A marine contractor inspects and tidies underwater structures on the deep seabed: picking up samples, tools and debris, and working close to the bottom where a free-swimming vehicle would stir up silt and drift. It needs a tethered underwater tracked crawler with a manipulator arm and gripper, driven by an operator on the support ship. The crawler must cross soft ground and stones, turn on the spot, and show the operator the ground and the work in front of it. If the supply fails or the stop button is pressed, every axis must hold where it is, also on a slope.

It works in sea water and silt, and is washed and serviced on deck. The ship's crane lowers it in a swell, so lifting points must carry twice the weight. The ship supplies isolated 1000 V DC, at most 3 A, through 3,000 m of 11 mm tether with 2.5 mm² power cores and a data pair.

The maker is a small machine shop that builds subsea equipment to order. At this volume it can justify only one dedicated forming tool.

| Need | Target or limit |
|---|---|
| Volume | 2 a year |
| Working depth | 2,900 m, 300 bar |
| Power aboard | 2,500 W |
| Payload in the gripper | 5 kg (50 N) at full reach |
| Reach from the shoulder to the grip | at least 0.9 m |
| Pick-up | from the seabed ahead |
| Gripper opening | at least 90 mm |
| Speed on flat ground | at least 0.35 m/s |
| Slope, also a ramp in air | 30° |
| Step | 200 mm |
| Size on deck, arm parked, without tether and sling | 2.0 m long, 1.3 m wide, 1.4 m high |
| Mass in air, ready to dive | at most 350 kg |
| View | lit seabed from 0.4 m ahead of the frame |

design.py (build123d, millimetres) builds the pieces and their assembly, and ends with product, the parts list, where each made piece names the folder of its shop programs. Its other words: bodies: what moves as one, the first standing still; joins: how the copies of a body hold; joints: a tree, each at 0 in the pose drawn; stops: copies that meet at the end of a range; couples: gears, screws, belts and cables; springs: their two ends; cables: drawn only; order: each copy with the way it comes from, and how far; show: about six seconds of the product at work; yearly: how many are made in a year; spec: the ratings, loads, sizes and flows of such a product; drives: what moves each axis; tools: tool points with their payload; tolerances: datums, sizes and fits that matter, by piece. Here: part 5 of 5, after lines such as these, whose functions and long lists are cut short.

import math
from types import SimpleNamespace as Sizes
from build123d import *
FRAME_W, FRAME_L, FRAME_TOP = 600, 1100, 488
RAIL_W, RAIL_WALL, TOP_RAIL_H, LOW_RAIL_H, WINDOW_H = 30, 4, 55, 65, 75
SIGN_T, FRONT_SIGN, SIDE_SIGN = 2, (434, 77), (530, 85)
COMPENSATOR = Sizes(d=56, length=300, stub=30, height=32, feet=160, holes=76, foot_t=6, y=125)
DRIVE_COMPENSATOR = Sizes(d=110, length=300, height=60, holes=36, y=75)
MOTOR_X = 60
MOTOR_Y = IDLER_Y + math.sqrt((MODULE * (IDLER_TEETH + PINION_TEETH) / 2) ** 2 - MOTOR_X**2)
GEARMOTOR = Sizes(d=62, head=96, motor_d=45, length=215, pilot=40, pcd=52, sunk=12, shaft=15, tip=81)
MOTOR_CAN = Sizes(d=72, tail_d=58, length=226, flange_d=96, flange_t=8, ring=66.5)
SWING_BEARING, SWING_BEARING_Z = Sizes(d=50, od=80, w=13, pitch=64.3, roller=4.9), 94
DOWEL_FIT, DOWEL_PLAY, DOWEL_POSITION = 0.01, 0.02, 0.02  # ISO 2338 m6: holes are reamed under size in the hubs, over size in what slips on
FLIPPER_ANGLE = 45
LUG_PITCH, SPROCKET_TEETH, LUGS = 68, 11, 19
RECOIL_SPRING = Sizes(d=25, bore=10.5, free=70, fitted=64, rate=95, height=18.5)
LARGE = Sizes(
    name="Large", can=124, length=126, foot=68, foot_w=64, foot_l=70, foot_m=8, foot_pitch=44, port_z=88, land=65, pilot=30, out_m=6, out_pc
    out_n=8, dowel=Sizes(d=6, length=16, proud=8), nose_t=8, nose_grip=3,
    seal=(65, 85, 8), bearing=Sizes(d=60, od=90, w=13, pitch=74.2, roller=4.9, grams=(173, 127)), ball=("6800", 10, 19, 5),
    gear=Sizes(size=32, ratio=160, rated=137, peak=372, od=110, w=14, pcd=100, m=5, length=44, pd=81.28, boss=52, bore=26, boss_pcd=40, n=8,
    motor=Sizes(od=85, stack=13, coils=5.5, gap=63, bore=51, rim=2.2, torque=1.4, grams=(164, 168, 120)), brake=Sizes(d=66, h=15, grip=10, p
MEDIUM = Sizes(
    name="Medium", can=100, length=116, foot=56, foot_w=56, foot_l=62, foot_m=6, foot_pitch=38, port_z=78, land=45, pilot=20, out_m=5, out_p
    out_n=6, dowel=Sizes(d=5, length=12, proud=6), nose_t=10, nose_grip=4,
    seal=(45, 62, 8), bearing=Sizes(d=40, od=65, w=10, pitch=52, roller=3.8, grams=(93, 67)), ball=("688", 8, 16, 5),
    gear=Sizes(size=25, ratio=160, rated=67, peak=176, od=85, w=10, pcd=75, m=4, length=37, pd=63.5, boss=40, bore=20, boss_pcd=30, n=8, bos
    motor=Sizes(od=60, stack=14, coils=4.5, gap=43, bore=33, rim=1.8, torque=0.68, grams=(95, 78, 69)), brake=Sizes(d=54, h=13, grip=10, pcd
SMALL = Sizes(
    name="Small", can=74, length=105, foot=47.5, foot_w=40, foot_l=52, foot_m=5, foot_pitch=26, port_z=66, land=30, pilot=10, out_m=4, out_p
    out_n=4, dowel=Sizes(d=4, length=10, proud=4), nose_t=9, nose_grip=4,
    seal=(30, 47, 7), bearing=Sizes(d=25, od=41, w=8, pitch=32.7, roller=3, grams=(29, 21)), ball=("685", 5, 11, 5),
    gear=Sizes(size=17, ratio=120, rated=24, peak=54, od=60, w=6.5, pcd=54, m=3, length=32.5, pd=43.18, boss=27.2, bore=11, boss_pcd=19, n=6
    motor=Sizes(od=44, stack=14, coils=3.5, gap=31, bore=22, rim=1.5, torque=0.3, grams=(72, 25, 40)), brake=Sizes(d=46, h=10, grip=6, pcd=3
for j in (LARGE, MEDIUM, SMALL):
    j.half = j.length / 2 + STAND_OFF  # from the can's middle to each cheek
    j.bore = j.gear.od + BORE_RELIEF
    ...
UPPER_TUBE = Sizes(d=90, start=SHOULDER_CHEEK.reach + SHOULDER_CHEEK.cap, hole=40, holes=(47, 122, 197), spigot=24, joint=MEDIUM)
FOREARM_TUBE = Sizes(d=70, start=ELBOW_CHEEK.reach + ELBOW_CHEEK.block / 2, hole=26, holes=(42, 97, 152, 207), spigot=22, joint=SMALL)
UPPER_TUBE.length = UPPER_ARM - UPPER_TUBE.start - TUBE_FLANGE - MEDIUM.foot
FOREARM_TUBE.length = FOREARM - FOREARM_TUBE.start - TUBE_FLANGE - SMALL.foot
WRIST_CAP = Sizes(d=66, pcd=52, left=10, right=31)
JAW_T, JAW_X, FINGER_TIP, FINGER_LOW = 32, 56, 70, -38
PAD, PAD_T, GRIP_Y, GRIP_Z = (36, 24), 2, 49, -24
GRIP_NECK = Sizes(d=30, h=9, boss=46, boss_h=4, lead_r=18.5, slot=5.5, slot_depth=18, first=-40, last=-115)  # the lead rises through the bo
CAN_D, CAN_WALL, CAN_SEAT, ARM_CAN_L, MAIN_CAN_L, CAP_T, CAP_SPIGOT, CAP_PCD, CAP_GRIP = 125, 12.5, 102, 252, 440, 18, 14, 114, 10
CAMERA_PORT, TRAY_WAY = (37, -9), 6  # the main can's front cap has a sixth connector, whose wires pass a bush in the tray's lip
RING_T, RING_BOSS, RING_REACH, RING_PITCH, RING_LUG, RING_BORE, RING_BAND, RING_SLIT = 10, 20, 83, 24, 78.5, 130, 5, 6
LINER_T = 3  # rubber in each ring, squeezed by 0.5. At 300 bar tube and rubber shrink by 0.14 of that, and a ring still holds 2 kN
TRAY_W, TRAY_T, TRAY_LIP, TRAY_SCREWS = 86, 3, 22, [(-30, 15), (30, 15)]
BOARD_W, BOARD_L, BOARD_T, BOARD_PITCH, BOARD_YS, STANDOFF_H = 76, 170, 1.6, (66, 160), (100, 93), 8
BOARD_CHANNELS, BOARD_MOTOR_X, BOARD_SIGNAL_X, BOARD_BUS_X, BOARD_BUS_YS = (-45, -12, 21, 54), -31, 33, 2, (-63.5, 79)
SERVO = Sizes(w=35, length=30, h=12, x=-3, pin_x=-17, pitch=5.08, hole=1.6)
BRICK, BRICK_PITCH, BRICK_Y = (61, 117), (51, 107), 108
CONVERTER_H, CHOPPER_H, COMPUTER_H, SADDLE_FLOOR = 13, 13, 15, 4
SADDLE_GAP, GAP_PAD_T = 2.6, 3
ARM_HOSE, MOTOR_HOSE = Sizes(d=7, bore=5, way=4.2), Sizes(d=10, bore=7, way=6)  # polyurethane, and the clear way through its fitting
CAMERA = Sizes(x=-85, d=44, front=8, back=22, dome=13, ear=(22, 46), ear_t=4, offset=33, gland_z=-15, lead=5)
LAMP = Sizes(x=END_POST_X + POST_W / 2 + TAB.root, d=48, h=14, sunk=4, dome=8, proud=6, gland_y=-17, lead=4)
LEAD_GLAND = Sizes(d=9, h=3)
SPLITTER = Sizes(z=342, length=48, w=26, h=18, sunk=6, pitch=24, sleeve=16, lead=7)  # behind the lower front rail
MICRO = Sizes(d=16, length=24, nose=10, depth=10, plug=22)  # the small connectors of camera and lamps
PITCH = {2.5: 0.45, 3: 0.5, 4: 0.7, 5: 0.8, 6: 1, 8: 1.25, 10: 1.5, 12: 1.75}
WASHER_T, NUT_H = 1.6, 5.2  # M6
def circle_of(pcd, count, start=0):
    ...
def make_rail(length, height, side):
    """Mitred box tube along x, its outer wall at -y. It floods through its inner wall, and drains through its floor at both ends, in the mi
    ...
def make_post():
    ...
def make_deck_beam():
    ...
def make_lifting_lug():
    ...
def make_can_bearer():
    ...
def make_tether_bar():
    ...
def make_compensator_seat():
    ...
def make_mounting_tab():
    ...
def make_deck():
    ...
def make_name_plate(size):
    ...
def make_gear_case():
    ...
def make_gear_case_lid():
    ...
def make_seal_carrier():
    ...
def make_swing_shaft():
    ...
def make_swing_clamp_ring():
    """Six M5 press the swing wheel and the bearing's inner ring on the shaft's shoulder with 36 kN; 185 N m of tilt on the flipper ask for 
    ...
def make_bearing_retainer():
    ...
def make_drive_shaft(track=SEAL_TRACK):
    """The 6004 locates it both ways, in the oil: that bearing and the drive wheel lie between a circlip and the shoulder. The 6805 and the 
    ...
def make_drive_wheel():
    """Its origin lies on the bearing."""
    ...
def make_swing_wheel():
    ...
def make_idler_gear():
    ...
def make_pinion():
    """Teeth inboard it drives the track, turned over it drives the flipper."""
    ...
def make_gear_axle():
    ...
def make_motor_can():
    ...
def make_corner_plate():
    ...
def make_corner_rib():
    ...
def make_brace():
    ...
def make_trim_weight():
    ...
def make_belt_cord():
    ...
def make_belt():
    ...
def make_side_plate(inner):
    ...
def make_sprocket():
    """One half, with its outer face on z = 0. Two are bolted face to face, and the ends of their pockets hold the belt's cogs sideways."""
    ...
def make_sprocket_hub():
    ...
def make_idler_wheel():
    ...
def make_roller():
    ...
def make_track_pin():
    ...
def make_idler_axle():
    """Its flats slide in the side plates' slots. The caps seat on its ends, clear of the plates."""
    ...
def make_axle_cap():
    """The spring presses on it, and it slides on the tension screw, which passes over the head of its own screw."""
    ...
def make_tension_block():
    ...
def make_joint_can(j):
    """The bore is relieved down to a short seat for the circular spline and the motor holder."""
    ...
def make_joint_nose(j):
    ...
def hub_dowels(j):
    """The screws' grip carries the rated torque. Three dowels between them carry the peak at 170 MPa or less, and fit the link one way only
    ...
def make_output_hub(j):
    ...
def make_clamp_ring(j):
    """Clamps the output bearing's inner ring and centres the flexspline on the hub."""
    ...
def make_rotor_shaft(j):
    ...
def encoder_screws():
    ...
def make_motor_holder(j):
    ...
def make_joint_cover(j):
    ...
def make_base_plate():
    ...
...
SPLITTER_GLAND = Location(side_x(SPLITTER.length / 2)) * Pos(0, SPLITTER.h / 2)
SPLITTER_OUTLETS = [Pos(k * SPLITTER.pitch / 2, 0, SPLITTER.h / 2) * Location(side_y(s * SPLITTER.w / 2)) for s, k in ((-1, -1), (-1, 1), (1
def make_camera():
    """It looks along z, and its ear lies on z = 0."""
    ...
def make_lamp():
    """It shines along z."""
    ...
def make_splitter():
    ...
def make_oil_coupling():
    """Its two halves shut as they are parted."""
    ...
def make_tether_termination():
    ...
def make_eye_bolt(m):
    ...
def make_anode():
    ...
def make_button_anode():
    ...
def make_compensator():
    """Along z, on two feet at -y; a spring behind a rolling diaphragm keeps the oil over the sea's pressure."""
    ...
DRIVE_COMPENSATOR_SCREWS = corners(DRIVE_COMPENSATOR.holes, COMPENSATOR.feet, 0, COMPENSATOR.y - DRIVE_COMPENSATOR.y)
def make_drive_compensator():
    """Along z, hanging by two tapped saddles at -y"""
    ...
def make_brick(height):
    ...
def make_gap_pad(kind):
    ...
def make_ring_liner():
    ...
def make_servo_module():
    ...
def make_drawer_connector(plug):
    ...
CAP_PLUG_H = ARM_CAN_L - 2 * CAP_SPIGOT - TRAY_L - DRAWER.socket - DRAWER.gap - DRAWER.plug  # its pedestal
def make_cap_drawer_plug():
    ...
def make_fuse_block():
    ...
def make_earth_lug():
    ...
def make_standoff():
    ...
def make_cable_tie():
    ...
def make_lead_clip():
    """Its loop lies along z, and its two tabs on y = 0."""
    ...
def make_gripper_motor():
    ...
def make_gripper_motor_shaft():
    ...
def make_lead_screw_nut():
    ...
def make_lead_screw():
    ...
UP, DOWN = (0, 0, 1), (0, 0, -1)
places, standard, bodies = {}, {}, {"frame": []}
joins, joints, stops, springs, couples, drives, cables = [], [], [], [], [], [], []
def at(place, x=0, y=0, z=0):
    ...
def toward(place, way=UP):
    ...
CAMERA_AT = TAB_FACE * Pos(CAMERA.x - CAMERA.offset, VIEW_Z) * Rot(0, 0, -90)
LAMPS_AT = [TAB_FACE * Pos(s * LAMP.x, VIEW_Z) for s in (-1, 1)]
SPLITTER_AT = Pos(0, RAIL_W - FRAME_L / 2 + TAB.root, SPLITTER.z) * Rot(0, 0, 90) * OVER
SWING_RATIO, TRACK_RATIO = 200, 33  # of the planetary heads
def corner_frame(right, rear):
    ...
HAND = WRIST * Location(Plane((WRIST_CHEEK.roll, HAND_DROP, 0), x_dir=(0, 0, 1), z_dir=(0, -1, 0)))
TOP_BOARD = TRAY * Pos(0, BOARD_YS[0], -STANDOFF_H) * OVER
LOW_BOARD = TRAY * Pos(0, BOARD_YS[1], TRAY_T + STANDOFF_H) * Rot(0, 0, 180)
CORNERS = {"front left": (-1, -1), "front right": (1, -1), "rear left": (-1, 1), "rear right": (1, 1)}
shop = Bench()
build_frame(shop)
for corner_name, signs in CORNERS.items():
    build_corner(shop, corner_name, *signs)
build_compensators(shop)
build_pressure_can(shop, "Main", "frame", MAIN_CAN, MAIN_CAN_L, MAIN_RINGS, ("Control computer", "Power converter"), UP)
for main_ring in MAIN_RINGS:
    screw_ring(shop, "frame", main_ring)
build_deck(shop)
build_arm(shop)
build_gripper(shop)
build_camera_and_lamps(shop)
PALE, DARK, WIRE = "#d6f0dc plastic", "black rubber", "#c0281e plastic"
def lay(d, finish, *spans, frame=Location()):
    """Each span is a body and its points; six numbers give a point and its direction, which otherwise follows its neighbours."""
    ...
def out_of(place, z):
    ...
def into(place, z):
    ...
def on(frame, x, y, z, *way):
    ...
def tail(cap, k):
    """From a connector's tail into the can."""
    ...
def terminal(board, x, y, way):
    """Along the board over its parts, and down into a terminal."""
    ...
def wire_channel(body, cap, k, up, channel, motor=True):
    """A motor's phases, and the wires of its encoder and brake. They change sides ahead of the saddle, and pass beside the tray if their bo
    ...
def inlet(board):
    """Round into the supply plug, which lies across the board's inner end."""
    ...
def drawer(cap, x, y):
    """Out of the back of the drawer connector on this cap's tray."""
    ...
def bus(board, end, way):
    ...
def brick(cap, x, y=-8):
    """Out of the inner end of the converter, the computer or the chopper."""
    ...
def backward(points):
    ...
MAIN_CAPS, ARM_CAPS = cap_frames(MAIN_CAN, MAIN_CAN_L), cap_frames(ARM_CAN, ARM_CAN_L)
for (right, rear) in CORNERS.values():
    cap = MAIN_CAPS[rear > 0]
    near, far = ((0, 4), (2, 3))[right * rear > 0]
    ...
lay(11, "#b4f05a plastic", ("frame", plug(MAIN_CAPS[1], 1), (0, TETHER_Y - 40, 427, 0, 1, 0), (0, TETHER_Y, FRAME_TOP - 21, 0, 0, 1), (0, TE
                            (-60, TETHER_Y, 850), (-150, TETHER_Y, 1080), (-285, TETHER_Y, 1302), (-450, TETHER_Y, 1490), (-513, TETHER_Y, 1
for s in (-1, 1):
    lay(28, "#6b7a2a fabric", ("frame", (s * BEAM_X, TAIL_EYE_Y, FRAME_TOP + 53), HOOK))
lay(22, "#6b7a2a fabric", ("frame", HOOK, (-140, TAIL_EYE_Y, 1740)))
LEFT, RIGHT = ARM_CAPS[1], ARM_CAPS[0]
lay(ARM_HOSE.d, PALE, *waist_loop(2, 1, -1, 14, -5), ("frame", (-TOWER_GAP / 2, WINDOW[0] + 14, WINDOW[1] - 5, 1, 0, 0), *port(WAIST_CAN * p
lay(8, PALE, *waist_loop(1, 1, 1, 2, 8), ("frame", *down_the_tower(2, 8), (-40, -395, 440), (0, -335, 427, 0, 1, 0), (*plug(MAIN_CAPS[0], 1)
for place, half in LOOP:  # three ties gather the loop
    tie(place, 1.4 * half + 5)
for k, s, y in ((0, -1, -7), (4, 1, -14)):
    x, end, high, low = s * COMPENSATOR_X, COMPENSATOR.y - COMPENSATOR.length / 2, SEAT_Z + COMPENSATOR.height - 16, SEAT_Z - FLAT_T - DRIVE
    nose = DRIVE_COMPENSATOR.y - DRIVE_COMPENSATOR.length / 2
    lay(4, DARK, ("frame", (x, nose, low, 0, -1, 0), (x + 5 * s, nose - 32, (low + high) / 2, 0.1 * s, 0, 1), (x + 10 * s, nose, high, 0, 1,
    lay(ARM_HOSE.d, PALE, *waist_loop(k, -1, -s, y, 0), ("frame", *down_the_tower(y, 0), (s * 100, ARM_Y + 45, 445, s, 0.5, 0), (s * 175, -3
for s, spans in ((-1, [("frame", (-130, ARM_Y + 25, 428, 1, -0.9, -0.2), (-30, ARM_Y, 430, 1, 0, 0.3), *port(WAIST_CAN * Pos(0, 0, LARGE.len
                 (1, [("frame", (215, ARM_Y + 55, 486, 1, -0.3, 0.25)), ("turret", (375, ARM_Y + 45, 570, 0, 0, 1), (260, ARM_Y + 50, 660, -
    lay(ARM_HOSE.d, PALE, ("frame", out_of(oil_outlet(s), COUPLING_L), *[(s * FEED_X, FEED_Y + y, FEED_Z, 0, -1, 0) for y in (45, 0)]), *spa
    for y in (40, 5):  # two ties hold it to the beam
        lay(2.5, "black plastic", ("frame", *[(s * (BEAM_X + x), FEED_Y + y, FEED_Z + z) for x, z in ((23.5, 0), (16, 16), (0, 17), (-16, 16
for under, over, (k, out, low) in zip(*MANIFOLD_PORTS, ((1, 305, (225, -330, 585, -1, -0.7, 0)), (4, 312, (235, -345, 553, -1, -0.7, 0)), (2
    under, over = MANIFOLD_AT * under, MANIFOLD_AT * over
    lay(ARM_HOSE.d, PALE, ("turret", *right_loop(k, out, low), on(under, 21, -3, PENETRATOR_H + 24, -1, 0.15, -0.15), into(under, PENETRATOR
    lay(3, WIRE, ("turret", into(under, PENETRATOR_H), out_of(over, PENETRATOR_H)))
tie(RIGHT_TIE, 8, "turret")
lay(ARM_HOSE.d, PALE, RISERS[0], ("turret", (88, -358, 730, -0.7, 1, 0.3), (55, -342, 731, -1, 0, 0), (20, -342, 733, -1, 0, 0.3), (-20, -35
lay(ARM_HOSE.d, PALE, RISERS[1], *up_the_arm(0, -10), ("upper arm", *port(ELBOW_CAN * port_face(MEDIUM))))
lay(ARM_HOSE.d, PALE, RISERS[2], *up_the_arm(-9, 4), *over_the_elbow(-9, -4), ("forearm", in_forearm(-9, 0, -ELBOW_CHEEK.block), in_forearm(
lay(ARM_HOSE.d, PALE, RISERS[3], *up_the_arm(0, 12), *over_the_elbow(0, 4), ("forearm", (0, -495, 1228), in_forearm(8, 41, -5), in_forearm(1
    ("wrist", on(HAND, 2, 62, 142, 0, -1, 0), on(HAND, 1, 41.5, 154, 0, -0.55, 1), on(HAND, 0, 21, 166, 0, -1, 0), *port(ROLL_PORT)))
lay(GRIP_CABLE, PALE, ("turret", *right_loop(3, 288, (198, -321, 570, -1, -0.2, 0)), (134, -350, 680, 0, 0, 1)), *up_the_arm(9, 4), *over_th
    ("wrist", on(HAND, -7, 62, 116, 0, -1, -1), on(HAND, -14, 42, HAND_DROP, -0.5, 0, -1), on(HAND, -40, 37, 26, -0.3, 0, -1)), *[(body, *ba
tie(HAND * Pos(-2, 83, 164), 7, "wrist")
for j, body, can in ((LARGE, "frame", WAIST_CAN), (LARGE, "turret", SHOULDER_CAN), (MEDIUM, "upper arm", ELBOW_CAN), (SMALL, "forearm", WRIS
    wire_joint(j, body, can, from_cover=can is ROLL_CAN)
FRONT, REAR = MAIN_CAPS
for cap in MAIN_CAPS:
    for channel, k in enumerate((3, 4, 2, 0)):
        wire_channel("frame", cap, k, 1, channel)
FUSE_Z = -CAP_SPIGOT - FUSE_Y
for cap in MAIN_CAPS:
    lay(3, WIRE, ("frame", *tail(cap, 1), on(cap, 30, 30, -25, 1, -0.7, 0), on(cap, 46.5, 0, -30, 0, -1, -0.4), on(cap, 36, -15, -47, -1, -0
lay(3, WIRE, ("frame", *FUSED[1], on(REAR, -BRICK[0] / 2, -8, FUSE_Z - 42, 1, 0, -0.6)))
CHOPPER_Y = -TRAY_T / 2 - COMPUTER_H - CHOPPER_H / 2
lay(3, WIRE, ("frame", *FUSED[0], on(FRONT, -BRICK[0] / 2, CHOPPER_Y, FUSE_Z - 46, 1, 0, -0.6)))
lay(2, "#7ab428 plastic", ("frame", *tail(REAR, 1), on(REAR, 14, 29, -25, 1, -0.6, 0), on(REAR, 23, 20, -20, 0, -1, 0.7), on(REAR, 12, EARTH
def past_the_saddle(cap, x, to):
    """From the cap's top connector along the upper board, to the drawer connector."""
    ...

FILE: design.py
def feed_board(body, cap, board, up):
    """A board's supply, bus and run line come from the drawer connector, whose contacts for them are linked in rows."""
    lay(4, WIRE, (body, drawer(cap, -up * 20, up * (TRAY_T / 2 + STANDOFF_H + 6)), *inlet(board)))
    lay(2, DARK, (body, drawer(cap, -up * (BOARD_BUS_X + 2.5), up * 20), *bus(board, 0, 1)))


lay(2, DARK, ("frame", *past_the_saddle(REAR, -15, -15)))
for d, x, y in ((4, -18, -8), (2, 18, -8)):  # 48 V and 24 V
    lay(d, WIRE, ("frame", brick(REAR, x, y), *backward([drawer(REAR, x, y)])))
lay(4, WIRE, ("frame", brick(FRONT, 18, CHOPPER_Y), *backward([drawer(FRONT, 18, -16)])))
for finish, x in ((WIRE, -18), (DARK, -13), (DARK, 13)):  # the computer's supply, the bus with the run line, and the tether's data
    lay(2, finish, ("frame", brick(FRONT, x), *backward([drawer(FRONT, x, -8)])))
for cap in MAIN_CAPS:
    feed_board("frame", cap, cap * TOP_BOARD, 1)
lay(2, DARK, ("frame", *tail(FRONT, 1), *bus(FRONT * TOP_BOARD, 1, -1)))

# Camera and lamps: from the computer through the front cap to the splitter, and from there under the motor cans to each
CAMERA_SOCKET = FRONT * Pos(*CAMERA_PORT, CAP_T)
CAMERA_PLUG, *LAMP_PLUGS = [into(SPLITTER_AT * outlet, SPLITTER.sleeve + MICRO.plug) for outlet in SPLITTER_OUTLETS]
lay(3, DARK, ("frame", into(CAMERA_SOCKET, -8), into(CAMERA_SOCKET, -CAP_T - 64), on(FRONT, BRICK[0] / 2, CAMERA_PORT[1], FUSE_Z - 32, -1, 0, -1.4)))
lay(SPLITTER.lead, DARK, ("frame", out_of(CAMERA_SOCKET, MICRO.length + MICRO.plug), (38, -360, 352, -0.1, -1, -0.55), into(SPLITTER_AT * SPLITTER_GLAND, LEAD_GLAND.h)))
lay(CAMERA.lead, DARK, ("frame", out_of(CAMERA_AT * CAMERA_GLAND, LEAD_GLAND.h), CAMERA_PLUG))
for s, place, end in zip((-1, 1), LAMPS_AT, LAMP_PLUGS):
    lay(LAMP.lead, DARK, ("frame", out_of(place * LAMP_GLAND, LEAD_GLAND.h), (s * (LAMP.x - 5), -505, 364, -0.3 * s, 0, -1), (s * (LAMP.x - 32), -502, 342, -s, 0.15, -0.1), end))

# Inside the arm can: the link feeds both boards, and the right cap's connectors reach them through the drawer connector
HIGH, LOW = LEFT * TOP_BOARD, LEFT * LOW_BOARD
for k, (x, y) in enumerate(CAN_SOCKETS):
    land = (max(-21, min(21, x)), max(-20, min(20, y)))
    lay(2.5, WIRE, ("turret", tail(RIGHT, k)[0], on(RIGHT, x, y, 2 - CAP_SPIGOT, 0, 0, -1), on(RIGHT, *land, -CAP_SPIGOT - CAP_PLUG_H, land[0] - x, land[1] - y, -3)))
for board, up, channels in ((HIGH, 1, 3), (LOW, -1, 2)):
    feed_board("turret", LEFT, board, up)
    for y in BOARD_CHANNELS[:channels]:
        for d, finish, x in ((2.5, WIRE, BOARD_MOTOR_X), (2, DARK, BOARD_SIGNAL_X)):
            lay(d, finish, ("turret", drawer(LEFT, -up * math.copysign(22, x), up * 20.5), *terminal(board, x, y, 1)))
wire_channel("turret", LEFT, 2, 1, 3)
for channel, k in ((2, 0), (3, 4)):
    wire_channel("turret", LEFT, k, -1, channel, motor=False)
lay(4, WIRE, ("turret", *past_the_saddle(LEFT, -15, -15)))
lay(2, DARK, ("turret", *tail(LEFT, 1), *bus(HIGH, 1, -1)))


def copies(piece, shape):
    return [place * shape for place in places[piece]]


if __name__ == "__main__":
    assembly = Compound(children=[
        *copies("Lower side rail", make_rail(FRAME_L, LOW_RAIL_H, True)),  # Lower side rail
        *copies("Lower end rail", make_rail(FRAME_W, LOW_RAIL_H, False)),  # Lower end rail
        *copies("Can bearer", make_can_bearer()),  # Can bearer
        *copies("Post", make_post()),  # Post
        *copies("Top side rail", make_rail(FRAME_L, TOP_RAIL_H, True)),  # Top side rail
        *copies("Top end rail", make_rail(FRAME_W, TOP_RAIL_H, False)),  # Top end rail
        *copies("Deck beam", make_deck_beam()),  # Deck beam
        *copies("Lifting lug", make_lifting_lug()),  # Lifting lug
        *copies("Compensator seat", make_compensator_seat()),  # Compensator seat
        *copies("Tether bar", make_tether_bar()),  # Tether bar
        *copies("Mounting tab", make_mounting_tab()),  # Mounting tab
        *copies("Front name plate", make_name_plate(FRONT_SIGN)),  # Front name plate
        *copies("Side name plate", make_name_plate(SIDE_SIGN)),  # Side name plate
        *copies("Cable tie", make_cable_tie()),  # Cable tie
        *copies("Gear case", make_gear_case()),  # Gear case
        *copies("Track gearmotor", make_gearmotor()),  # Track gearmotor
        *copies("Track gearmotor shaft", make_gearmotor_shaft()),  # Track gearmotor shaft
        *copies("Key 5x36", make_key(5, 36)),  # Key 5x36
        *copies("Motor can", make_motor_can()),  # Motor can
        *copies("Penetrator", make_penetrator(ARM_HOSE)),  # Penetrator
        *copies("Motor penetrator", make_penetrator(MOTOR_HOSE)),  # Motor penetrator
        *copies("Swing gearmotor", make_gearmotor()),  # Swing gearmotor

        *copies("Swing gearmotor shaft", make_gearmotor_shaft()),  # Swing gearmotor shaft
        *copies("Gear axle", make_gear_axle()),  # Gear axle
        *copies("Bearing 6004 outer ring", make_ball_ring(20, 42, 12, inner=False)),  # Bearing 6004 outer ring
        *copies("Bearing 6004 inner ring", make_ball_ring(20, 42, 12, inner=True)),  # Bearing 6004 inner ring
        *copies("Drive shaft", make_drive_shaft()),  # Drive shaft
        *copies("Key 6x32", make_key(6, 32)),  # Key 6x32
        *copies("Drive wheel", make_drive_wheel()),  # Drive wheel
        *copies("Idler gear", make_idler_gear()),  # Idler gear
        *copies("Gear bush", make_bush(20, 23, 16.5, 30, 1.5)),  # Gear bush
        *copies("Pinion", make_pinion()),  # Pinion
        *copies("Lid O-ring", make_lid_o_ring()),  # Lid O-ring
        *copies("Dowel", make_pin(4, 16)),  # Dowel
        *copies("Gear case lid", make_gear_case_lid()),  # Gear case lid
        *copies("Bearing 6002 outer ring", make_ball_ring(15, 32, 9, inner=False)),  # Bearing 6002 outer ring
        *copies("Bearing 6002 inner ring", make_ball_ring(15, 32, 9, inner=True)),  # Bearing 6002 inner ring
        *copies("Flipper bearing outer ring", make_roller_ring(SWING_BEARING, inner=False)),  # Flipper bearing outer ring
        *copies("Flipper bearing inner ring", make_roller_ring(SWING_BEARING, inner=True)),  # Flipper bearing inner ring
        *copies("Seal carrier", make_seal_carrier()),  # Seal carrier
        *copies("Flipper seal", make_shaft_seal(60, 80, 8)),  # Flipper seal
        *copies("Swing shaft", make_swing_shaft()),  # Swing shaft
        *copies("Bearing 6805 outer ring", make_ball_ring(25, 37, 7, inner=False)),  # Bearing 6805 outer ring
        *copies("Bearing 6805 inner ring", make_ball_ring(25, 37, 7, inner=True)),  # Bearing 6805 inner ring
        *copies("Drive shaft seal", make_shaft_seal(25, 40, 7)),  # Drive shaft seal
        *copies("Swing wheel", make_swing_wheel()),  # Swing wheel
        *copies("Swing clamp ring", make_swing_clamp_ring()),  # Swing clamp ring
        *copies("Bearing retainer", make_bearing_retainer()),  # Bearing retainer
        *copies("Circlip 20", make_circlip(19, 1.2, 2.6)),  # Circlip 20
        *copies("Bleed plug", make_screw_plug()),  # Bleed plug
        *copies("Corner plate", make_corner_plate()),  # Corner plate
        *copies("Corner rib", make_corner_rib()),  # Corner rib
        *copies("Trim weight", make_trim_weight()),  # Trim weight
        *copies("Brace", make_brace()),  # Brace
        *copies("Anode", make_anode()),  # Anode
        *copies("Button anode", make_button_anode()),  # Button anode
        *copies("Inner side plate", make_side_plate(inner=True)),  # Inner side plate
        *copies("Track pin", make_track_pin()),  # Track pin
        *copies("Idler axle", make_idler_axle()),  # Idler axle
        *copies("Axle cap", make_axle_cap()),  # Axle cap
        *copies("Tension block", make_tension_block()),  # Tension block
        *copies("Recoil spring", make_ring(RECOIL_SPRING.bore, RECOIL_SPRING.d, RECOIL_SPRING.fitted)),  # Recoil spring
        *copies("Sprocket", make_sprocket()),  # Sprocket
        *copies("Sprocket hub", make_sprocket_hub()),  # Sprocket hub
        *copies("Washer M6", make_ring(6.4, 12, WASHER_T)),  # Washer M6
        *copies("Nut M6", make_nut(6, 10, NUT_H)),  # Nut M6
        *copies("Circlip 22", make_circlip(21, 1.2, 2.8)),  # Circlip 22
        *copies("Idler wheel", make_idler_wheel()),  # Idler wheel
        *copies("Idler bush", make_bush(25, 28, 21.5, 35, 1.5)),  # Idler bush
        *copies("Roller", make_roller()),  # Roller
        *copies("Belt cord", make_belt_cord()),  # Belt cord
        *copies("Belt", make_belt()),  # Belt
        *copies("Outer side plate", make_side_plate(inner=False)),  # Outer side plate
        *copies("Pivot bush", make_bush(20, 23, 7, 30, 1.5)),  # Pivot bush
        *copies("Compensator", make_compensator()),  # Compensator
        *copies("Drive compensator", make_drive_compensator()),  # Drive compensator
        *copies("Main pressure tube", make_pressure_tube(MAIN_CAN_L)),  # Main pressure tube
        *copies("Can ring", make_can_ring()),  # Can ring
        *copies("Oil manifold", make_oil_manifold()),  # Oil manifold
        *copies("Oil coupling", make_oil_coupling()),  # Oil coupling
        *copies("Ring liner", make_ring_liner()),  # Ring liner
        *copies("Can cap", make_can_cap()),  # Can cap
        *copies("Front can cap", make_can_cap(front=True)),  # Front can cap
        *copies("Micro connector", make_micro_connector()),  # Micro connector
        *copies("Micro plug", make_micro_plug()),  # Micro plug
        *copies("Splitter", make_splitter()),  # Splitter
        *copies("Camera", make_camera()),  # Camera
        *copies("Lamp", make_lamp()),  # Lamp
        *copies("Bulkhead connector", make_bulkhead_connector()),  # Bulkhead connector
        *copies("Cable plug", make_cable_plug()),  # Cable plug
        *copies("Tether connector", make_bulkhead_connector()),  # Tether connector
        *copies("Tether plug", make_cable_plug()),  # Tether plug
        *copies("Relief valve", make_relief_valve()),  # Relief valve
        *copies("Drawer socket", make_drawer_connector(plug=False)),  # Drawer socket
        *copies("Drawer plug", make_drawer_connector(plug=True)),  # Drawer plug
        *copies("Cap drawer plug", make_cap_drawer_plug()),  # Cap drawer plug
        *copies("Tray", make_tray()),  # Tray
        *copies("Cable bush", make_bush(4.5, TRAY_WAY, TRAY_T + 1, 8, 1)),  # Cable bush
        *copies("Standoff", make_standoff()),  # Standoff
        *copies("Drive board", make_drive_board()),  # Drive board
        *copies("Control computer", make_brick(COMPUTER_H)),  # Control computer
        *copies("Link fuse", make_fuse_block()),  # Link fuse
        *copies("Earth lug", make_earth_lug()),  # Earth lug
        *copies("Toothed washer", make_ring(4.3, 8, 0.5)),  # Toothed washer
        *copies("Power converter", make_brick(CONVERTER_H)),  # Power converter
        *copies("Heat saddle", make_saddle("Heat")),  # Heat saddle
        *copies("Brake chopper", make_brick(CHOPPER_H)),  # Brake chopper
        *copies("Chopper saddle", make_saddle("Chopper")),  # Chopper saddle
        *copies("Brick gap pad", make_gap_pad("Heat")),  # Brick gap pad
        *copies("Servo module", make_servo_module()),  # Servo module
        *copies("Servo saddle", make_saddle("Servo")),  # Servo saddle
        *copies("Servo gap pad", make_gap_pad("Servo")),  # Servo gap pad
        *copies("Tether fuse", make_fuse_block()),  # Tether fuse
        *copies("Tether termination", make_tether_termination()),  # Tether termination
        *copies("Deck", make_deck()),  # Deck
        *copies("Lifting eye", make_eye_bolt(16)),  # Lifting eye
        *copies("Eye bolt", make_eye_bolt(12)),  # Eye bolt
        *copies("Base plate", make_base_plate()),  # Base plate
        *copies("Tower side", make_tower_side()),  # Tower side
        *copies("Tower back", make_tower_back()),  # Tower back
        *copies("Tower post", make_tower_post()),  # Tower post
        *copies("Large can", make_joint_can(LARGE)),  # Large can
        *copies("Large output hub", make_output_hub(LARGE)),  # Large output hub
        *copies("Bearing 6800 outer ring", make_ball_ring(10, 19, 5, inner=False)),  # Bearing 6800 outer ring
        *copies("Bearing 6800 inner ring", make_ball_ring(10, 19, 5, inner=True)),  # Bearing 6800 inner ring
        *copies("Large output bearing outer ring", make_roller_ring(LARGE.bearing, inner=False)),  # Large output bearing outer ring
        *copies("Large output bearing inner ring", make_roller_ring(LARGE.bearing, inner=True)),  # Large output bearing inner ring
        *copies("Large clamp ring", make_clamp_ring(LARGE)),  # Large clamp ring
        *copies("Large nose", make_joint_nose(LARGE)),  # Large nose
        *copies("Large seal", make_shaft_seal(*LARGE.seal)),  # Large seal
        *copies("Large flexspline", make_flexspline(LARGE.gear)),  # Large flexspline
        *copies("Large circular spline", make_circular_spline(LARGE.gear)),  # Large circular spline
        *copies("Large rotor shaft", make_rotor_shaft(LARGE)),  # Large rotor shaft
        *copies("Large rotor", make_ring(LARGE.motor.bore, LARGE.motor.gap - 1.2, LARGE.motor.stack + 4)),  # Large rotor
        *copies("Large wave generator", make_wave_generator(LARGE.gear)),  # Large wave generator
        *copies("Large motor holder", make_motor_holder(LARGE)),  # Large motor holder
        *copies("Large stator", make_ring(LARGE.motor.gap, LARGE.motor.od, LARGE.motor.stack)),  # Large stator
        *copies("Large windings", make_windings(LARGE.motor)),  # Large windings
        *copies("Large brake", make_brake(LARGE)),  # Large brake
        *copies("Large brake disc", make_brake_disc(LARGE)),  # Large brake disc
        *copies("Encoder magnet", make_pin(5, 2)),  # Encoder magnet
        *copies("Encoder", make_encoder()),  # Encoder
        *copies("Large cover", make_joint_cover(LARGE)),  # Large cover
        *copies("Tower top", make_tower_top()),  # Tower top
        *copies("Pedestal", make_pedestal()),  # Pedestal
        *copies("Arm pressure tube", make_pressure_tube(ARM_CAN_L)),  # Arm pressure tube
        *copies("Shoulder driven cheek", make_shoulder_cheek(driven=True)),  # Shoulder driven cheek
        *copies("Shoulder idle cheek", make_shoulder_cheek(driven=False)),  # Shoulder idle cheek
        *copies("Shoulder web", make_shoulder_web()),  # Shoulder web
        *copies("Shoulder bridge", make_shoulder_bridge()),  # Shoulder bridge
        *copies("Medium can", make_joint_can(MEDIUM)),  # Medium can
        *copies("Medium output hub", make_output_hub(MEDIUM)),  # Medium output hub
        *copies("Bearing 688 outer ring", make_ball_ring(8, 16, 5, inner=False)),  # Bearing 688 outer ring
        *copies("Bearing 688 inner ring", make_ball_ring(8, 16, 5, inner=True)),  # Bearing 688 inner ring
        *copies("Medium output bearing outer ring", make_roller_ring(MEDIUM.bearing, inner=False)),  # Medium output bearing outer ring
        *copies("Medium output bearing inner ring", make_roller_ring(MEDIUM.bearing, inner=True)),  # Medium output bearing inner ring
        *copies("Medium clamp ring", make_clamp_ring(MEDIUM)),  # Medium clamp ring
        *copies("Medium nose", make_joint_nose(MEDIUM)),  # Medium nose
        *copies("Medium seal", make_shaft_seal(*MEDIUM.seal)),  # Medium seal
        *copies("Medium flexspline", make_flexspline(MEDIUM.gear)),  # Medium flexspline
        *copies("Medium circular spline", make_circular_spline(MEDIUM.gear)),  # Medium circular spline
        *copies("Medium rotor shaft", make_rotor_shaft(MEDIUM)),  # Medium rotor shaft
        *copies("Medium rotor", make_ring(MEDIUM.motor.bore, MEDIUM.motor.gap - 1.2, MEDIUM.motor.stack + 4)),  # Medium rotor
        *copies("Medium wave generator", make_wave_generator(MEDIUM.gear)),  # Medium wave generator
        *copies("Medium motor holder", make_motor_holder(MEDIUM)),  # Medium motor holder
        *copies("Medium stator", make_ring(MEDIUM.motor.gap, MEDIUM.motor.od, MEDIUM.motor.stack)),  # Medium stator
        *copies("Medium windings", make_windings(MEDIUM.motor)),  # Medium windings
        *copies("Medium brake", make_brake(MEDIUM)),  # Medium brake
        *copies("Medium brake disc", make_brake_disc(MEDIUM)),  # Medium brake disc
        *copies("Medium cover", make_joint_cover(MEDIUM)),  # Medium cover
        *copies("Upper tube", make_tube(UPPER_TUBE)),  # Upper tube
        *copies("Upper tube end", make_tube_end(UPPER_TUBE)),  # Upper tube end
        *copies("Elbow driven cheek", make_elbow_cheek(driven=True)),  # Elbow driven cheek
        *copies("Elbow idle cheek", make_elbow_cheek(driven=False)),  # Elbow idle cheek
        *copies("Elbow block", make_elbow_block()),  # Elbow block
        *copies("Small can", make_joint_can(SMALL)),  # Small can
        *copies("Small output hub", make_output_hub(SMALL)),  # Small output hub
        *copies("Bearing 685 outer ring", make_ball_ring(5, 11, 5, inner=False)),  # Bearing 685 outer ring
        *copies("Bearing 685 inner ring", make_ball_ring(5, 11, 5, inner=True)),  # Bearing 685 inner ring
        *copies("Small output bearing outer ring", make_roller_ring(SMALL.bearing, inner=False)),  # Small output bearing outer ring
        *copies("Small output bearing inner ring", make_roller_ring(SMALL.bearing, inner=True)),  # Small output bearing inner ring
        *copies("Small clamp ring", make_clamp_ring(SMALL)),  # Small clamp ring
        *copies("Small nose", make_joint_nose(SMALL)),  # Small nose
        *copies("Small seal", make_shaft_seal(*SMALL.seal)),  # Small seal
        *copies("Small flexspline", make_flexspline(SMALL.gear)),  # Small flexspline
        *copies("Small circular spline", make_circular_spline(SMALL.gear)),  # Small circular spline
        *copies("Small rotor shaft", make_rotor_shaft(SMALL)),  # Small rotor shaft
        *copies("Small rotor", make_ring(SMALL.motor.bore, SMALL.motor.gap - 1.2, SMALL.motor.stack + 4)),  # Small rotor
        *copies("Small wave generator", make_wave_generator(SMALL.gear)),  # Small wave generator
        *copies("Small motor holder", make_motor_holder(SMALL)),  # Small motor holder
        *copies("Small stator", make_ring(SMALL.motor.gap, SMALL.motor.od, SMALL.motor.stack)),  # Small stator
        *copies("Small windings", make_windings(SMALL.motor)),  # Small windings
        *copies("Small brake", make_brake(SMALL)),  # Small brake
        *copies("Small brake disc", make_brake_disc(SMALL)),  # Small brake disc
        *copies("Small cover", make_joint_cover(SMALL)),  # Small cover
        *copies("Forearm tube", make_tube(FOREARM_TUBE)),  # Forearm tube
        *copies("Forearm tube end", make_tube_end(FOREARM_TUBE)),  # Forearm tube end
        *copies("Wrist driven cheek", make_wrist_cheek(driven=True)),  # Wrist driven cheek
        *copies("Wrist idle cheek", make_wrist_cheek(driven=False)),  # Wrist idle cheek
        *copies("Wrist front", make_wrist_front()),  # Wrist front
        *copies("Wrist gusset", make_wrist_gusset()),  # Wrist gusset
        *copies("Right wrist cap", make_wrist_cap(WRIST_CAP.right)),  # Right wrist cap
        *copies("Left wrist cap", make_wrist_cap(WRIST_CAP.left)),  # Left wrist cap
        *copies("Gripper bar", make_gripper_bar()),  # Gripper bar
        *copies("Coil floor", make_coil_floor()),  # Coil floor
        *copies("Coil housing", make_coil_housing()),  # Coil housing
        *copies("Lead clip", make_lead_clip()),  # Lead clip
        *copies("Gripper cover", make_gripper_cover()),  # Gripper cover
        *copies("Gripper gearmotor", make_gripper_motor()),  # Gripper gearmotor
        *copies("Gripper gearmotor shaft", make_gripper_motor_shaft()),  # Gripper gearmotor shaft
        *copies("Lead screw", make_lead_screw()),  # Lead screw
        *copies("Lead screw nut", make_lead_screw_nut()),  # Lead screw nut
        *copies("Jaw", make_jaw()),  # Jaw
        *copies("Jaw pad", make_jaw_pad()),  # Jaw pad
        *copies("Gripper gear", make_gripper_gear()),  # Gripper gear
        *copies("Gripper end", make_gripper_end()),  # Gripper end
        *copies("Screw bush", make_bush(6, 8, 6, 12, 1)),  # Screw bush
        *copies("Countersunk screw M3x8", make_countersunk_screw(3, 8)),  # Countersunk screw M3x8
        *copies("Countersunk screw M4x12", make_countersunk_screw(4, 12)),  # Countersunk screw M4x12
        *copies("Countersunk screw M6x25", make_countersunk_screw(6, 25)),  # Countersunk screw M6x25
        *copies("Countersunk screw M8x20", make_countersunk_screw(8, 20)),  # Countersunk screw M8x20
        *copies("Dowel 4x10", make_pin(4, 10)),  # Dowel 4x10
        *copies("Dowel 5x12", make_pin(5, 12)),  # Dowel 5x12
        *copies("Dowel 6x16", make_pin(6, 16)),  # Dowel 6x16
        *copies("Dowel 10x20", make_pin(10, 20)),  # Dowel 10x20
        *copies("O-ring 46x2", make_o_ring(46, 2)),  # O-ring 46x2
        *copies("O-ring 57x2", make_o_ring(57, 2)),  # O-ring 57x2
        *copies("O-ring 66.5x1.5", make_o_ring(66.5, 1.5)),  # O-ring 66.5x1.5
        *copies("O-ring 70x2", make_o_ring(70, 2)),  # O-ring 70x2
        *copies("O-ring 82x2", make_o_ring(82, 2)),  # O-ring 82x2
        *copies("O-ring 85x2", make_o_ring(85, 2)),  # O-ring 85x2
        *copies("O-ring 95x2", make_o_ring(95, 2)),  # O-ring 95x2
        *copies("O-ring 97x3", make_o_ring(97, 3)),  # O-ring 97x3
        *copies("O-ring 107x2", make_o_ring(107, 2)),  # O-ring 107x2
        *copies("Screw M2.5x6", make_cap_screw(2.5, 6)),  # Screw M2.5x6
        *copies("Screw M3x6", make_cap_screw(3, 6)),  # Screw M3x6
        *copies("Screw M3x8", make_cap_screw(3, 8)),  # Screw M3x8
        *copies("Screw M3x10", make_cap_screw(3, 10)),  # Screw M3x10
        *copies("Screw M3x12", make_cap_screw(3, 12)),  # Screw M3x12
        *copies("Screw M3x16", make_cap_screw(3, 16)),  # Screw M3x16
        *copies("Screw M3x20", make_cap_screw(3, 20)),  # Screw M3x20
        *copies("Screw M3x25", make_cap_screw(3, 25)),  # Screw M3x25
        *copies("Screw M3x35", make_cap_screw(3, 35)),  # Screw M3x35
        *copies("Screw M4x8", make_cap_screw(4, 8)),  # Screw M4x8
        *copies("Screw M4x10", make_cap_screw(4, 10)),  # Screw M4x10
        *copies("Screw M4x12", make_cap_screw(4, 12)),  # Screw M4x12
        *copies("Screw M4x14", make_cap_screw(4, 14)),  # Screw M4x14
        *copies("Screw M4x16", make_cap_screw(4, 16)),  # Screw M4x16
        *copies("Screw M4x18", make_cap_screw(4, 18)),  # Screw M4x18
        *copies("Screw M4x20", make_cap_screw(4, 20)),  # Screw M4x20
        *copies("Screw M4x35", make_cap_screw(4, 35)),  # Screw M4x35
        *copies("Screw M5x10", make_cap_screw(5, 10)),  # Screw M5x10
        *copies("Screw M5x12", make_cap_screw(5, 12)),  # Screw M5x12
        *copies("Screw M5x16", make_cap_screw(5, 16)),  # Screw M5x16
        *copies("Screw M5x20", make_cap_screw(5, 20)),  # Screw M5x20
        *copies("Screw M5x25", make_cap_screw(5, 25)),  # Screw M5x25
        *copies("Screw M5x35", make_cap_screw(5, 35)),  # Screw M5x35
        *copies("Screw M6x12", make_cap_screw(6, 12)),  # Screw M6x12
        *copies("Screw M6x16", make_cap_screw(6, 16)),  # Screw M6x16
        *copies("Screw M6x20", make_cap_screw(6, 20)),  # Screw M6x20
        *copies("Screw M6x25", make_cap_screw(6, 25)),  # Screw M6x25
        *copies("Screw M6x40", make_cap_screw(6, 40)),  # Screw M6x40
        *copies("Screw M6x50", make_cap_screw(6, 50)),  # Screw M6x50
        *copies("Screw M8x20", make_cap_screw(8, 20)),  # Screw M8x20
        *copies("Screw M8x25", make_cap_screw(8, 25)),  # Screw M8x25
        *copies("Screw M8x30", make_cap_screw(8, 30)),  # Screw M8x30
        *copies("Screw M10x16", make_cap_screw(10, 16)),  # Screw M10x16
        *copies("Screw M10x100", make_cap_screw(10, 100)),  # Screw M10x100
        *copies("Set screw M3x4", make_set_screw(3, 4)),  # Set screw M3x4
        *copies("Set screw M3x6", make_set_screw(3, 6)),  # Set screw M3x6
        *copies("Set screw M4x6", make_set_screw(4, 6)),  # Set screw M4x6
        *copies("Set screw M5x8", make_set_screw(5, 8)),  # Set screw M5x8
        *copies("Steel screw M3x20", make_cap_screw(3, 20)),  # Steel screw M3x20
        *copies("Steel screw M4x12", make_cap_screw(4, 12)),  # Steel screw M4x12
        *copies("Steel screw M4x25", make_cap_screw(4, 25)),  # Steel screw M4x25
        *copies("Steel screw M5x16", make_cap_screw(5, 16)),  # Steel screw M5x16
        *copies("Steel screw M5x30", make_cap_screw(5, 30)),  # Steel screw M5x30
        *copies("Steel screw M6x16", make_cap_screw(6, 16)),  # Steel screw M6x16
        *copies("Steel screw M8x20", make_cap_screw(8, 20)),  # Steel screw M8x20
    ])

ALU, STAINLESS, GEAR_STEEL, ACETAL = "aluminium 6061-T6", "stainless steel 316", "case-hardening steel 16MnCr5", "acetal (POM)"
LIME, BLACK, BRIGHT = "#b4f028 paint", "black anodised", "aluminium"


def made(material, finish, *names):
    return {name: {"folder": name.lower().replace(" ", "_"), "material": material, "finish": finish} for name in names}


def sized(*parts):
    return [f"{j.name} {part}" for j in (LARGE, MEDIUM, SMALL) for part in parts]


def bought(name, material, finish, grams, threads=None):
    return {"bought": name, "material": material, "finish": finish, "grams": grams, **({"threads": threads} if threads else {})}


def thread(d, start, end, male=False, pitch=None):
    return {"male": male, "d": d, "pitch": pitch or PITCH[d], "from": list(start), "to": list(end)}


def joint_parts(j):
    n, g, m, b = j.name, j.gear, j.motor, j.bearing
    reducer = f"strain wave reducer, cup component set {g.size}, {g.ratio} to 1, {g.rated} N m"
    motor = f"frameless torque motor {m.od} x {m.stack}, bore {m.bore}, 48 V, {m.torque} N m"
    bearing = f"crossed roller bearing {b.d} x {b.od} x {b.w}, split outer ring"
    brake = f"slim spring-applied brake {j.brake.torque} N m, 48 V 6 W, for running in oil"
    z, h = g.w + g.p / 2, j.brake.h
    return {
        f"{n} circular spline": bought(reducer, "cast iron", "grey steel", g.grams[0], [thread(g.m, (*spot, g.w), (*spot, 0)) for spot in circle_of(g.pcd, 2, 15)]),
        f"{n} flexspline": bought(reducer, "alloy steel", "bright steel", g.grams[1]),
        f"{n} wave generator": bought(reducer, "bearing steel", "bright steel", g.grams[2], [thread(g.set, (g.hub / 2, 0, z), (g.shaft / 2, 0, z))]),
        f"{n} stator": bought(motor, "laminated silicon steel", "steel", m.grams[0]),
        f"{n} windings": bought(motor, "copper, potted", "copper", m.grams[1]),
        f"{n} rotor": bought(motor, "steel ring with neodymium magnets", "nickel", m.grams[2]),
        f"{n} output bearing outer ring": bought(bearing, "bearing steel", "ground steel", b.grams[0]),
        f"{n} output bearing inner ring": bought(bearing, "bearing steel", "ground steel", b.grams[1]),
        f"{n} seal": bought("rotary shaft seal {} x {} x {}, type AS with dirt lip, nbr".format(*j.seal), "rubber", "black rubber", round(0.6 * j.seal[0])),
        f"{n} brake": bought(brake, "mild steel S235", "zinc steel", j.brake.grams[0], [thread(2.5, (*spot, h), (*spot, h - 4.6)) for spot in encoder_screws()]),
        f"{n} brake disc": bought(brake, "steel hub with linings", "black linings", j.brake.grams[1]),
    }


def gearmotor_parts(job, name, grams):
    holes = [thread(5, (*spot, 0), (*spot, -11)) for spot in circle_of(GEARMOTOR.pcd, 4, 45)]
    return {f"{job} gearmotor": bought(name, "steel", "dark grey steel", grams, holes), f"{job} gearmotor shaft": bought(name, "hardened steel", "bright steel", 170)}


def dowel_limits(spots, z):
    """Reamed holes that are held close to their places, each by a point on its axis at z."""
    return {"features": [{"at": at(Pos(x, y, z)), "size": "H7", "position": DOWEL_POSITION} for x, y in spots]}


FINISHES = ({"material": STAINLESS, "finish": "stainless steel"}, {"material": "alloy steel", "finish": "blackened steel"})
GRIP_MOTOR = "submersible brushless planetary gear motor 16 mm, oil filled, 48 V 20 W, 240 rpm, 0.5 N m, encoder, moulded lead at its tail"
LEAD_SCREW = "twin lead screw Tr8x1.5, right and left hand, stainless, with two bronze nuts"
FLIPPER_BEARING = "crossed roller bearing 50 x 80 x 13, split outer ring, 20.9 kN"

product = {
    "name": "Four-flipper seabed crawler with arm",
    "yearly": 2,
    "pieces": {
        **made(ALU, LIME, "Lower side rail", "Lower end rail", "Top side rail", "Top end rail", "Post", "Deck beam", "Lifting lug", "Can bearer", "Tether bar", "Compensator seat", "Mounting tab", "Deck", "Upper tube", "Forearm tube"),
        **made("acrylic", "white plastic", "Front name plate", "Side name plate"),
        **made(ALU, BLACK, "Gear case", "Gear case lid", "Seal carrier", "Corner plate", "Corner rib", "Brace", "Inner side plate", "Outer side plate", "Tension block", "Axle cap", "Can cap", "Front can cap", "Can ring", "Oil manifold"),
        **made(ALU, BLACK, "Base plate", "Tower side", "Tower back", "Tower post", "Tower top", "Pedestal", "Shoulder web", "Shoulder bridge", "Elbow block", "Wrist front", "Wrist gusset", "Coil housing", "Coil floor", "Left wrist cap", "Right wrist cap", "Gripper bar", "Gripper cover", "Gripper end", "Jaw"),
        **made(ALU, BLACK, *[f"{joint} {kind} cheek" for joint in ("Shoulder", "Elbow", "Wrist") for kind in ("driven", "idle")]),
        **made(ALU, BRIGHT, "Motor can", "Bearing retainer", "Trim weight", "Heat saddle", "Chopper saddle", "Servo saddle", "Arm pressure tube", "Main pressure tube", "Upper tube end", "Forearm tube end", *sized("can", "nose", "cover", "motor holder")),
        **made(STAINLESS, "stainless steel", "Swing shaft", "Swing clamp ring", "Drive shaft", "Sprocket hub", "Track pin", "Idler axle", *sized("output hub", "clamp ring", "rotor shaft")),
        **made(GEAR_STEEL, "steel", "Drive wheel", "Idler gear", "Pinion"),
        **made("alloy steel 42CrMo4", "steel", "Swing wheel", "Gear axle"),
        **made(ACETAL, "black plastic", "Sprocket", "Idler wheel", "Roller"),
        **made("phosphor bronze", "bronze", "Gripper gear"),
        **made("aluminium 5052-H32", BRIGHT, "Tray"),
        **made("rubber CR", "black rubber", "Belt", "Jaw pad"),
        **made("FR4", "green", "Drive board"),
        # Screws are A4-80, and class 12.9 where they clamp a reducer or a flipper's bearing in the oil; all are set with thread lock. O-rings are NBR, those of the pressure cans 90 Shore
        **{piece: {"bought": name} if name.startswith("ORING") else {"bought": name, **FINISHES[piece.startswith("Steel")]} for piece, name in standard.items()},
        **{f"Bearing {n} {ring} ring": {"bought": f"BEARING {n}"} for n in ("6002", "6004", "6805", "6800", "688", "685") for ring in ("outer", "inner")},
        **joint_parts(LARGE), **joint_parts(MEDIUM), **joint_parts(SMALL),
        **gearmotor_parts("Track", f"brushless planetary gear motor 62 mm, for running in oil, 48 V 300 W, {TRACK_RATIO} to 1, 138 rpm, 16.5 N m, spring-applied 48 V brake 0.8 N m, encoder", 2550),  # the brake holds 116 N m at the sprocket; a 30 degree ramp asks 51
        **gearmotor_parts("Swing", f"brushless planetary gear motor 62 mm, for running in oil, 48 V 150 W, {SWING_RATIO} to 1, 11 rpm, 60 N m, 48 V brake, multi-turn absolute encoder", 2700),
        "Flipper bearing outer ring": bought(FLIPPER_BEARING, "bearing steel", "ground steel", 157),
        "Flipper bearing inner ring": bought(FLIPPER_BEARING, "bearing steel", "ground steel", 113),
        "Flipper seal": bought("rotary shaft seal 60 x 80 x 8, type AS with dirt lip, nbr", "rubber", "black rubber", 39),
        "Drive shaft seal": bought("rotary shaft seal 25 x 40 x 7, type AS with dirt lip, nbr", "rubber", "black rubber", 11),
        "Belt cord": bought(f"endless aramid cord band {LUGS * LUG_PITCH} x 80 x 1, dipped for rubber, 40 kN", "aramid fabric", "black fabric", 130),
        "Recoil spring": bought("hollow polyurethane rubber spring {d} x {bore}, 90 Shore A, free length {free}, {rate} N/mm, for sea water".format(**vars(RECOIL_SPRING)), "polyurethane rubber", "black rubber", 32),
        "Lid O-ring": bought("O-ring 380 x 2, nbr", "rubber NBR", "black rubber", 5),
        "Ring liner": bought(f"self-adhesive rubber strip {RING_T} x {LINER_T}, 60 Shore A, cut to length", "rubber CR", "black rubber", 16),
        "Gear bush": bought("flanged composite bush 20 x 23 x 16.5, flange 30", "mild steel strip with sintered bronze and PTFE lining", "tin-plated steel", 16),
        "Idler bush": bought("flanged plain bush 25 x 28 x 21.5, flange 35, plastic", "acetal (POM) with PTFE", "dark grey plastic", 4.7),
        "Pivot bush": bought("flanged plain bush 20 x 23 x 7, flange 30, plastic", "acetal (POM) with PTFE", "dark grey plastic", 1.6),
        "Screw bush": bought("flanged plain bush 6 x 8 x 6, flange 12, plastic", "acetal (POM) with PTFE", "dark grey plastic", 0.3),
        "Key 6x32": bought("parallel key DIN6885 A 6 x 6 x 32, stainless A4", STAINLESS, "bright steel", 8.7),
        "Key 5x36": bought("parallel key DIN6885 A 5 x 5 x 36, steel C45", "steel C45", "bright steel", 6.8),
        "Circlip 20": bought("shaft circlip DIN 471 20 x 1.2, groove 19 x 1.3", "spring steel", "blackened spring steel", 1.4),
        "Circlip 22": bought("shaft circlip DIN 471 22 x 1.2, groove 21 x 1.3, stainless", "stainless spring steel 301", "stainless steel", 1.7),
        "Dowel": {"bought": "ISO2338 4x16"},
        "Washer M6": {"bought": "ISO7089 M6", **FINISHES[0]},
        "Nut M6": {"bought": "ISO4032 M6", **FINISHES[0]},
        "Encoder magnet": bought("encoder magnet, neodymium disc 5 x 2, diametrically magnetised", "magnet NdFeB", "nickel", 0.3),
        "Encoder": bought("on-axis magnetic encoder, potted, 17 bit, with a Wiegand turn counter that counts without supply or battery, 5 V", "potted board", "green", 6),
        **{piece: bought(f"hose penetrator M10x1 with face seal, barb and crimp ferrule for hose {hose.d} x {hose.bore}, stainless A4", STAINLESS, "stainless steel", 14, [thread(10, (0, 0, 0), (0, 0, -7), True, 1)])
           for piece, hose in (("Penetrator", ARM_HOSE), ("Motor penetrator", MOTOR_HOSE))},
        "Relief valve": bought("pressure relief valve M10x1 with vacuum test port, opens outward at 0.5 bar, holds 300 bar", "hard anodised aluminium", "black anodised", 6, [thread(10, (0, 0, 0), (0, 0, -8), True, 1)]),
        "Bleed plug": bought("screw plug DIN908 M10x1 with sealing ring, stainless A4", STAINLESS, "stainless steel", 7.3, [thread(10, (0, 0, 0), (0, 0, -8), True, 1)]),
        "Bulkhead connector": bought("wet-mate bulkhead connector M12x1.5 with locking sleeve, 600 V 20 A, 300 bar", "hard anodised aluminium", "#a8322a plastic", 28, [thread(12, (0, 0, 0), (0, 0, -11), True, 1.5)]),
        "Tether connector": bought("bulkhead connector M12x1.5 with locking sleeve, 1500 V 10 A and a data pair, 300 bar", "hard anodised aluminium", "#a8322a plastic", 28, [thread(12, (0, 0, 0), (0, 0, -11), True, 1.5)]),
        "Tether plug": bought("moulded tether plug, keyed, 1500 V 10 A and a data pair, 300 bar", "rubber CR", "black rubber", 20),
        **{piece: bought(f"floating blind-mate drawer connector, {half}, 2 x 60 A, 16 x 10 A and 40 signal contacts, 4 mm of end float", "PBT-GF30 V0", "black plastic", 35)
           for piece, half in (("Drawer socket", "socket"), ("Drawer plug", "plug"), ("Cap drawer plug", "plug on a pedestal"))},
        "Cable plug": bought("wet-mate plug for oil-filled hose, keyed, with oil-tight insert and crimp ferrule, 600 V 20 A, 300 bar", "rubber CR", "black rubber", 20),
        "Micro connector": bought("micro wet-mate bulkhead connector M10x1 with face seal and locking sleeve, 8 contacts, 3 A, 300 bar", "hard anodised aluminium", "#a8322a plastic", 12, [thread(10, (0, 0, 0), (0, 0, -8), True, 1)]),
        "Micro plug": bought("micro wet-mate plug, keyed, moulded on its lead, 8 contacts, 3 A, 300 bar", "rubber CR", "black rubber", 5),
        "Splitter": bought("potted wet-mate splitter, three sockets with locking sleeves on one moulded lead, 8 contacts, 3 A, 300 bar", "hard anodised aluminium", BLACK, 65),
        "Camera": bought("subsea camera, H.264 over USB, 5 V 2 W, 140 degrees all round through a dome, with mounting ear and moulded lead, 300 bar", "hard anodised aluminium", BLACK, 120),
        "Lamp": bought("subsea LED flood lamp 24 V 15 W, 1500 lm, 120 degrees through a dome, dimmable, with thermal cut-back and moulded lead, 300 bar", "hard anodised aluminium", BRIGHT, 65),
        "Tether termination": bought("tether termination M20x1.5 with bend restrictor, for 11 mm cable", STAINLESS, "dark grey steel", 280, [thread(20, (0, 0, 0), (0, 0, -20), True, 1.5)]),
        "Eye bolt": bought("eye bolt DIN580 M12, 340 kg, stainless A4", STAINLESS, "stainless steel", 163, [thread(12, (0, 0, 0), (0, 0, -20.5), True)]),
        "Lifting eye": bought("eye bolt DIN580 M16, 700 kg, 500 kg at 45 degrees, stainless A4", STAINLESS, "stainless steel", 280, [thread(16, (0, 0, 0), (0, 0, -27), True, 2)]),
        "Anode": bought("zinc anode 85 x 20 x 10, two holes", "zinc", "#d8dcdc paint", 110),
        "Button anode": bought("zinc button anode 25 x 10, one hole", "zinc", "#d8dcdc paint", 30),
        "Drive compensator": bought("pressure compensator 1.5 l, rolling diaphragm and spring, 0.3 bar over ambient, two oil ports, level switch", ACETAL, "black plastic", 2300,
                                    [thread(6, (x, -DRIVE_COMPENSATOR.height, z), (x, 11 - DRIVE_COMPENSATOR.height, z)) for x, z in DRIVE_COMPENSATOR_SCREWS]),
        "Compensator": bought("pressure compensator 0.3 l, rolling diaphragm and spring, 0.3 bar over ambient, outlet M10x1, level switch", "aluminium", BRIGHT, 1300,
                              [thread(10, *[(0, 0, COMPENSATOR.length / 2 + COMPENSATOR.stub - z) for z in (0, 9)], pitch=1)]),
        "Oil coupling": bought("self-sealing quick coupling M10x1, both halves shut off, with crimp ferrule for hose 7 x 5, stainless A4", STAINLESS, "stainless steel", 45, [thread(10, (0, 0, 0), (0, 0, -7), True, 1)]),
        "Power converter": bought("isolated regulated DC converter, full brick, 1000 V (800 to 1100) to 48 V, 2500 W, with a separate 24 V 5 A stage fed from its input", "aluminium and plastic", "black plastic", 260),
        "Control computer": bought("fanless control computer 24 V 8 W with CAN, fused watchdog safety relay, tether modem 4 Mbit/s, USB video input, fused 2 A dimmer output, attitude and leak sensors", "aluminium", "blue paint", 220),
        "Brake chopper": bought("shunt regulator with braking resistor on its base plate, full brick, for a 48 V bus, clamps at 54 V, 500 W", "aluminium and plastic", "black plastic", 200),
        "Servo module": bought("servo drive module 60 V 10 A, 20 A peak, CAN, safe torque off input, solder pins, tapped heat spreader", "aluminium and plastic", BRIGHT, 18, [thread(3, (0, 0, SERVO.h), (0, 0, SERVO.h - 5))]),
        **{f"{pad} gap pad": bought(f"soft thermal gap pad {size} x {GAP_PAD_T}, 5 W/mK, self-adhesive, faced with slip film", "filled acrylic rubber", "grey rubber", grams) for pad, size, grams in (("Brick", "117 x 66", 60), ("Servo", "123 x 24", 24))},
        "Tether fuse": bought("covered fuse block with ceramic fuse 6.3 x 32, 5 A 1000 V DC", "PA6-GF30", "black plastic", 14),
        "Link fuse": bought("covered fuse block with ceramic fuse 6.3 x 32, 16 A 250 V DC", "PA6-GF30", "black plastic", 14),
        "Earth lug": bought("ring terminal DIN46234 M4, 2.5 mm2", "copper", "tin-plated copper", 0.6),
        "Toothed washer": bought("toothed lock washer DIN6797 A4.3, stainless", STAINLESS, "stainless steel", 0.15),
        "Standoff": bought("male-female hexagon standoff M3 x 8 + 6, 5.5 across flats, brass", "brass", "brass", 1.8, [thread(3, (0, 0, 0), (0, 0, -6), True), thread(3, (0, 0, STANDOFF_H), (0, 0, 2))]),
        "Cable bush": bought("push-in insulating cable bush 4.5 x 6 x 4, flange 8", "PA6", "black plastic", 0.1),

        "Cable tie": bought("cable tie 4.8 x 250, black", "PA6", "black plastic", 1.5),
        "Lead clip": bought("P-clip for 4 mm cable, 8 wide, for M3, black", "PA6", "black plastic", 0.3),
        "Gripper gearmotor": bought(GRIP_MOTOR, STAINLESS, "stainless steel", 75),
        "Gripper gearmotor shaft": bought(GRIP_MOTOR, STAINLESS, "stainless steel", 5),
        "Lead screw": bought(LEAD_SCREW, STAINLESS, "stainless steel", 70),
        "Lead screw nut": bought(LEAD_SCREW, "phosphor bronze", "bronze", 17),
    },
    "bodies": bodies,
    "joins": joins,
    "joints": joints,
    "stops": stops,
    "springs": springs,
    "couples": couples,
    "drives": drives,
    "cables": cables,
    "tools": [{"on": "Gripper bar-1", "at": at(HAND, 0, GRIP_Y, GRIP_Z), "payload_kg": 5}],
    "tolerances": {
        **{f"{j.name} output hub": dowel_limits([(x, -y) for x, y in hub_dowels(j)], 2) for j in (LARGE, MEDIUM, SMALL)},
        **{piece: dowel_limits(hub_dowels(j), 2) for piece, j in (("Pedestal", LARGE), ("Shoulder driven cheek", LARGE), ("Elbow driven cheek", MEDIUM), ("Wrist driven cheek", SMALL))},
        "Gripper bar": dowel_limits([(x, -y) for x, y in hub_dowels(SMALL)], GRIP_NECK.h - 2),
    },
    "order": shop.steps,
    "show": [
        {"move": {"shoulder": 80, "elbow": -50, "wrist pitch": 34, "wrist roll": 180}, "seconds": 1.2},
        {"move": {"shoulder": 112, "elbow": -56, "wrist pitch": 20}, "seconds": 0.7},
        {"move": {"grip": 45}, "seconds": 0.6},
        {"move": {"shoulder": 0, "elbow": 0, "wrist pitch": 0, "waist": 75}, "seconds": 1.5},
        {"move": {f"{name} flipper": -FLIPPER_ANGLE * right * rear for name, (right, rear) in CORNERS.items()}, "seconds": 1},
        {"move": {f"{name} track": 360 * right for name, (right, _) in CORNERS.items()}, "seconds": 1.2, "steady": True},
        {"move": {"waist": 0, "wrist roll": 0, "grip": 0, **{f"{name} flipper": 0 for name in CORNERS}}, "seconds": 1.2},
    ],
    "spec": {
        "grams": 240000, "volts": 1000, "watts": 2500, "ip": 68,
        "flows": [{"of": "oil", "bar": 0.3, "in": at(corner_frame(-1, -1), 0, MOTOR_Y, -8), "out": at(corner_frame(-1, -1), MOTOR_X, MOTOR_Y, -MOTOR_CAN.length - 8), "bore": 3}],
        "loads": [
            {"on": "Gripper bar-1", "newtons": 50, "way": list(DOWN)},
            {"on": "Jaw-1", "newtons": 285, "way": toward(HAND, (1, 0, 0)), "at": at(HAND, JAW_X, GRIP_Y, GRIP_Z)},
            *[{"on": f"Eye bolt-{k}", "newtons": 1300, "way": list(UP)} for k in (1, 2)],
            *[{"on": f"Lifting eye-{k}", "newtons": 3000, "way": list(UP)} for k in (1, 2)],  # twice the weight with its oil, for a lift in a swell
        ],
    },
}
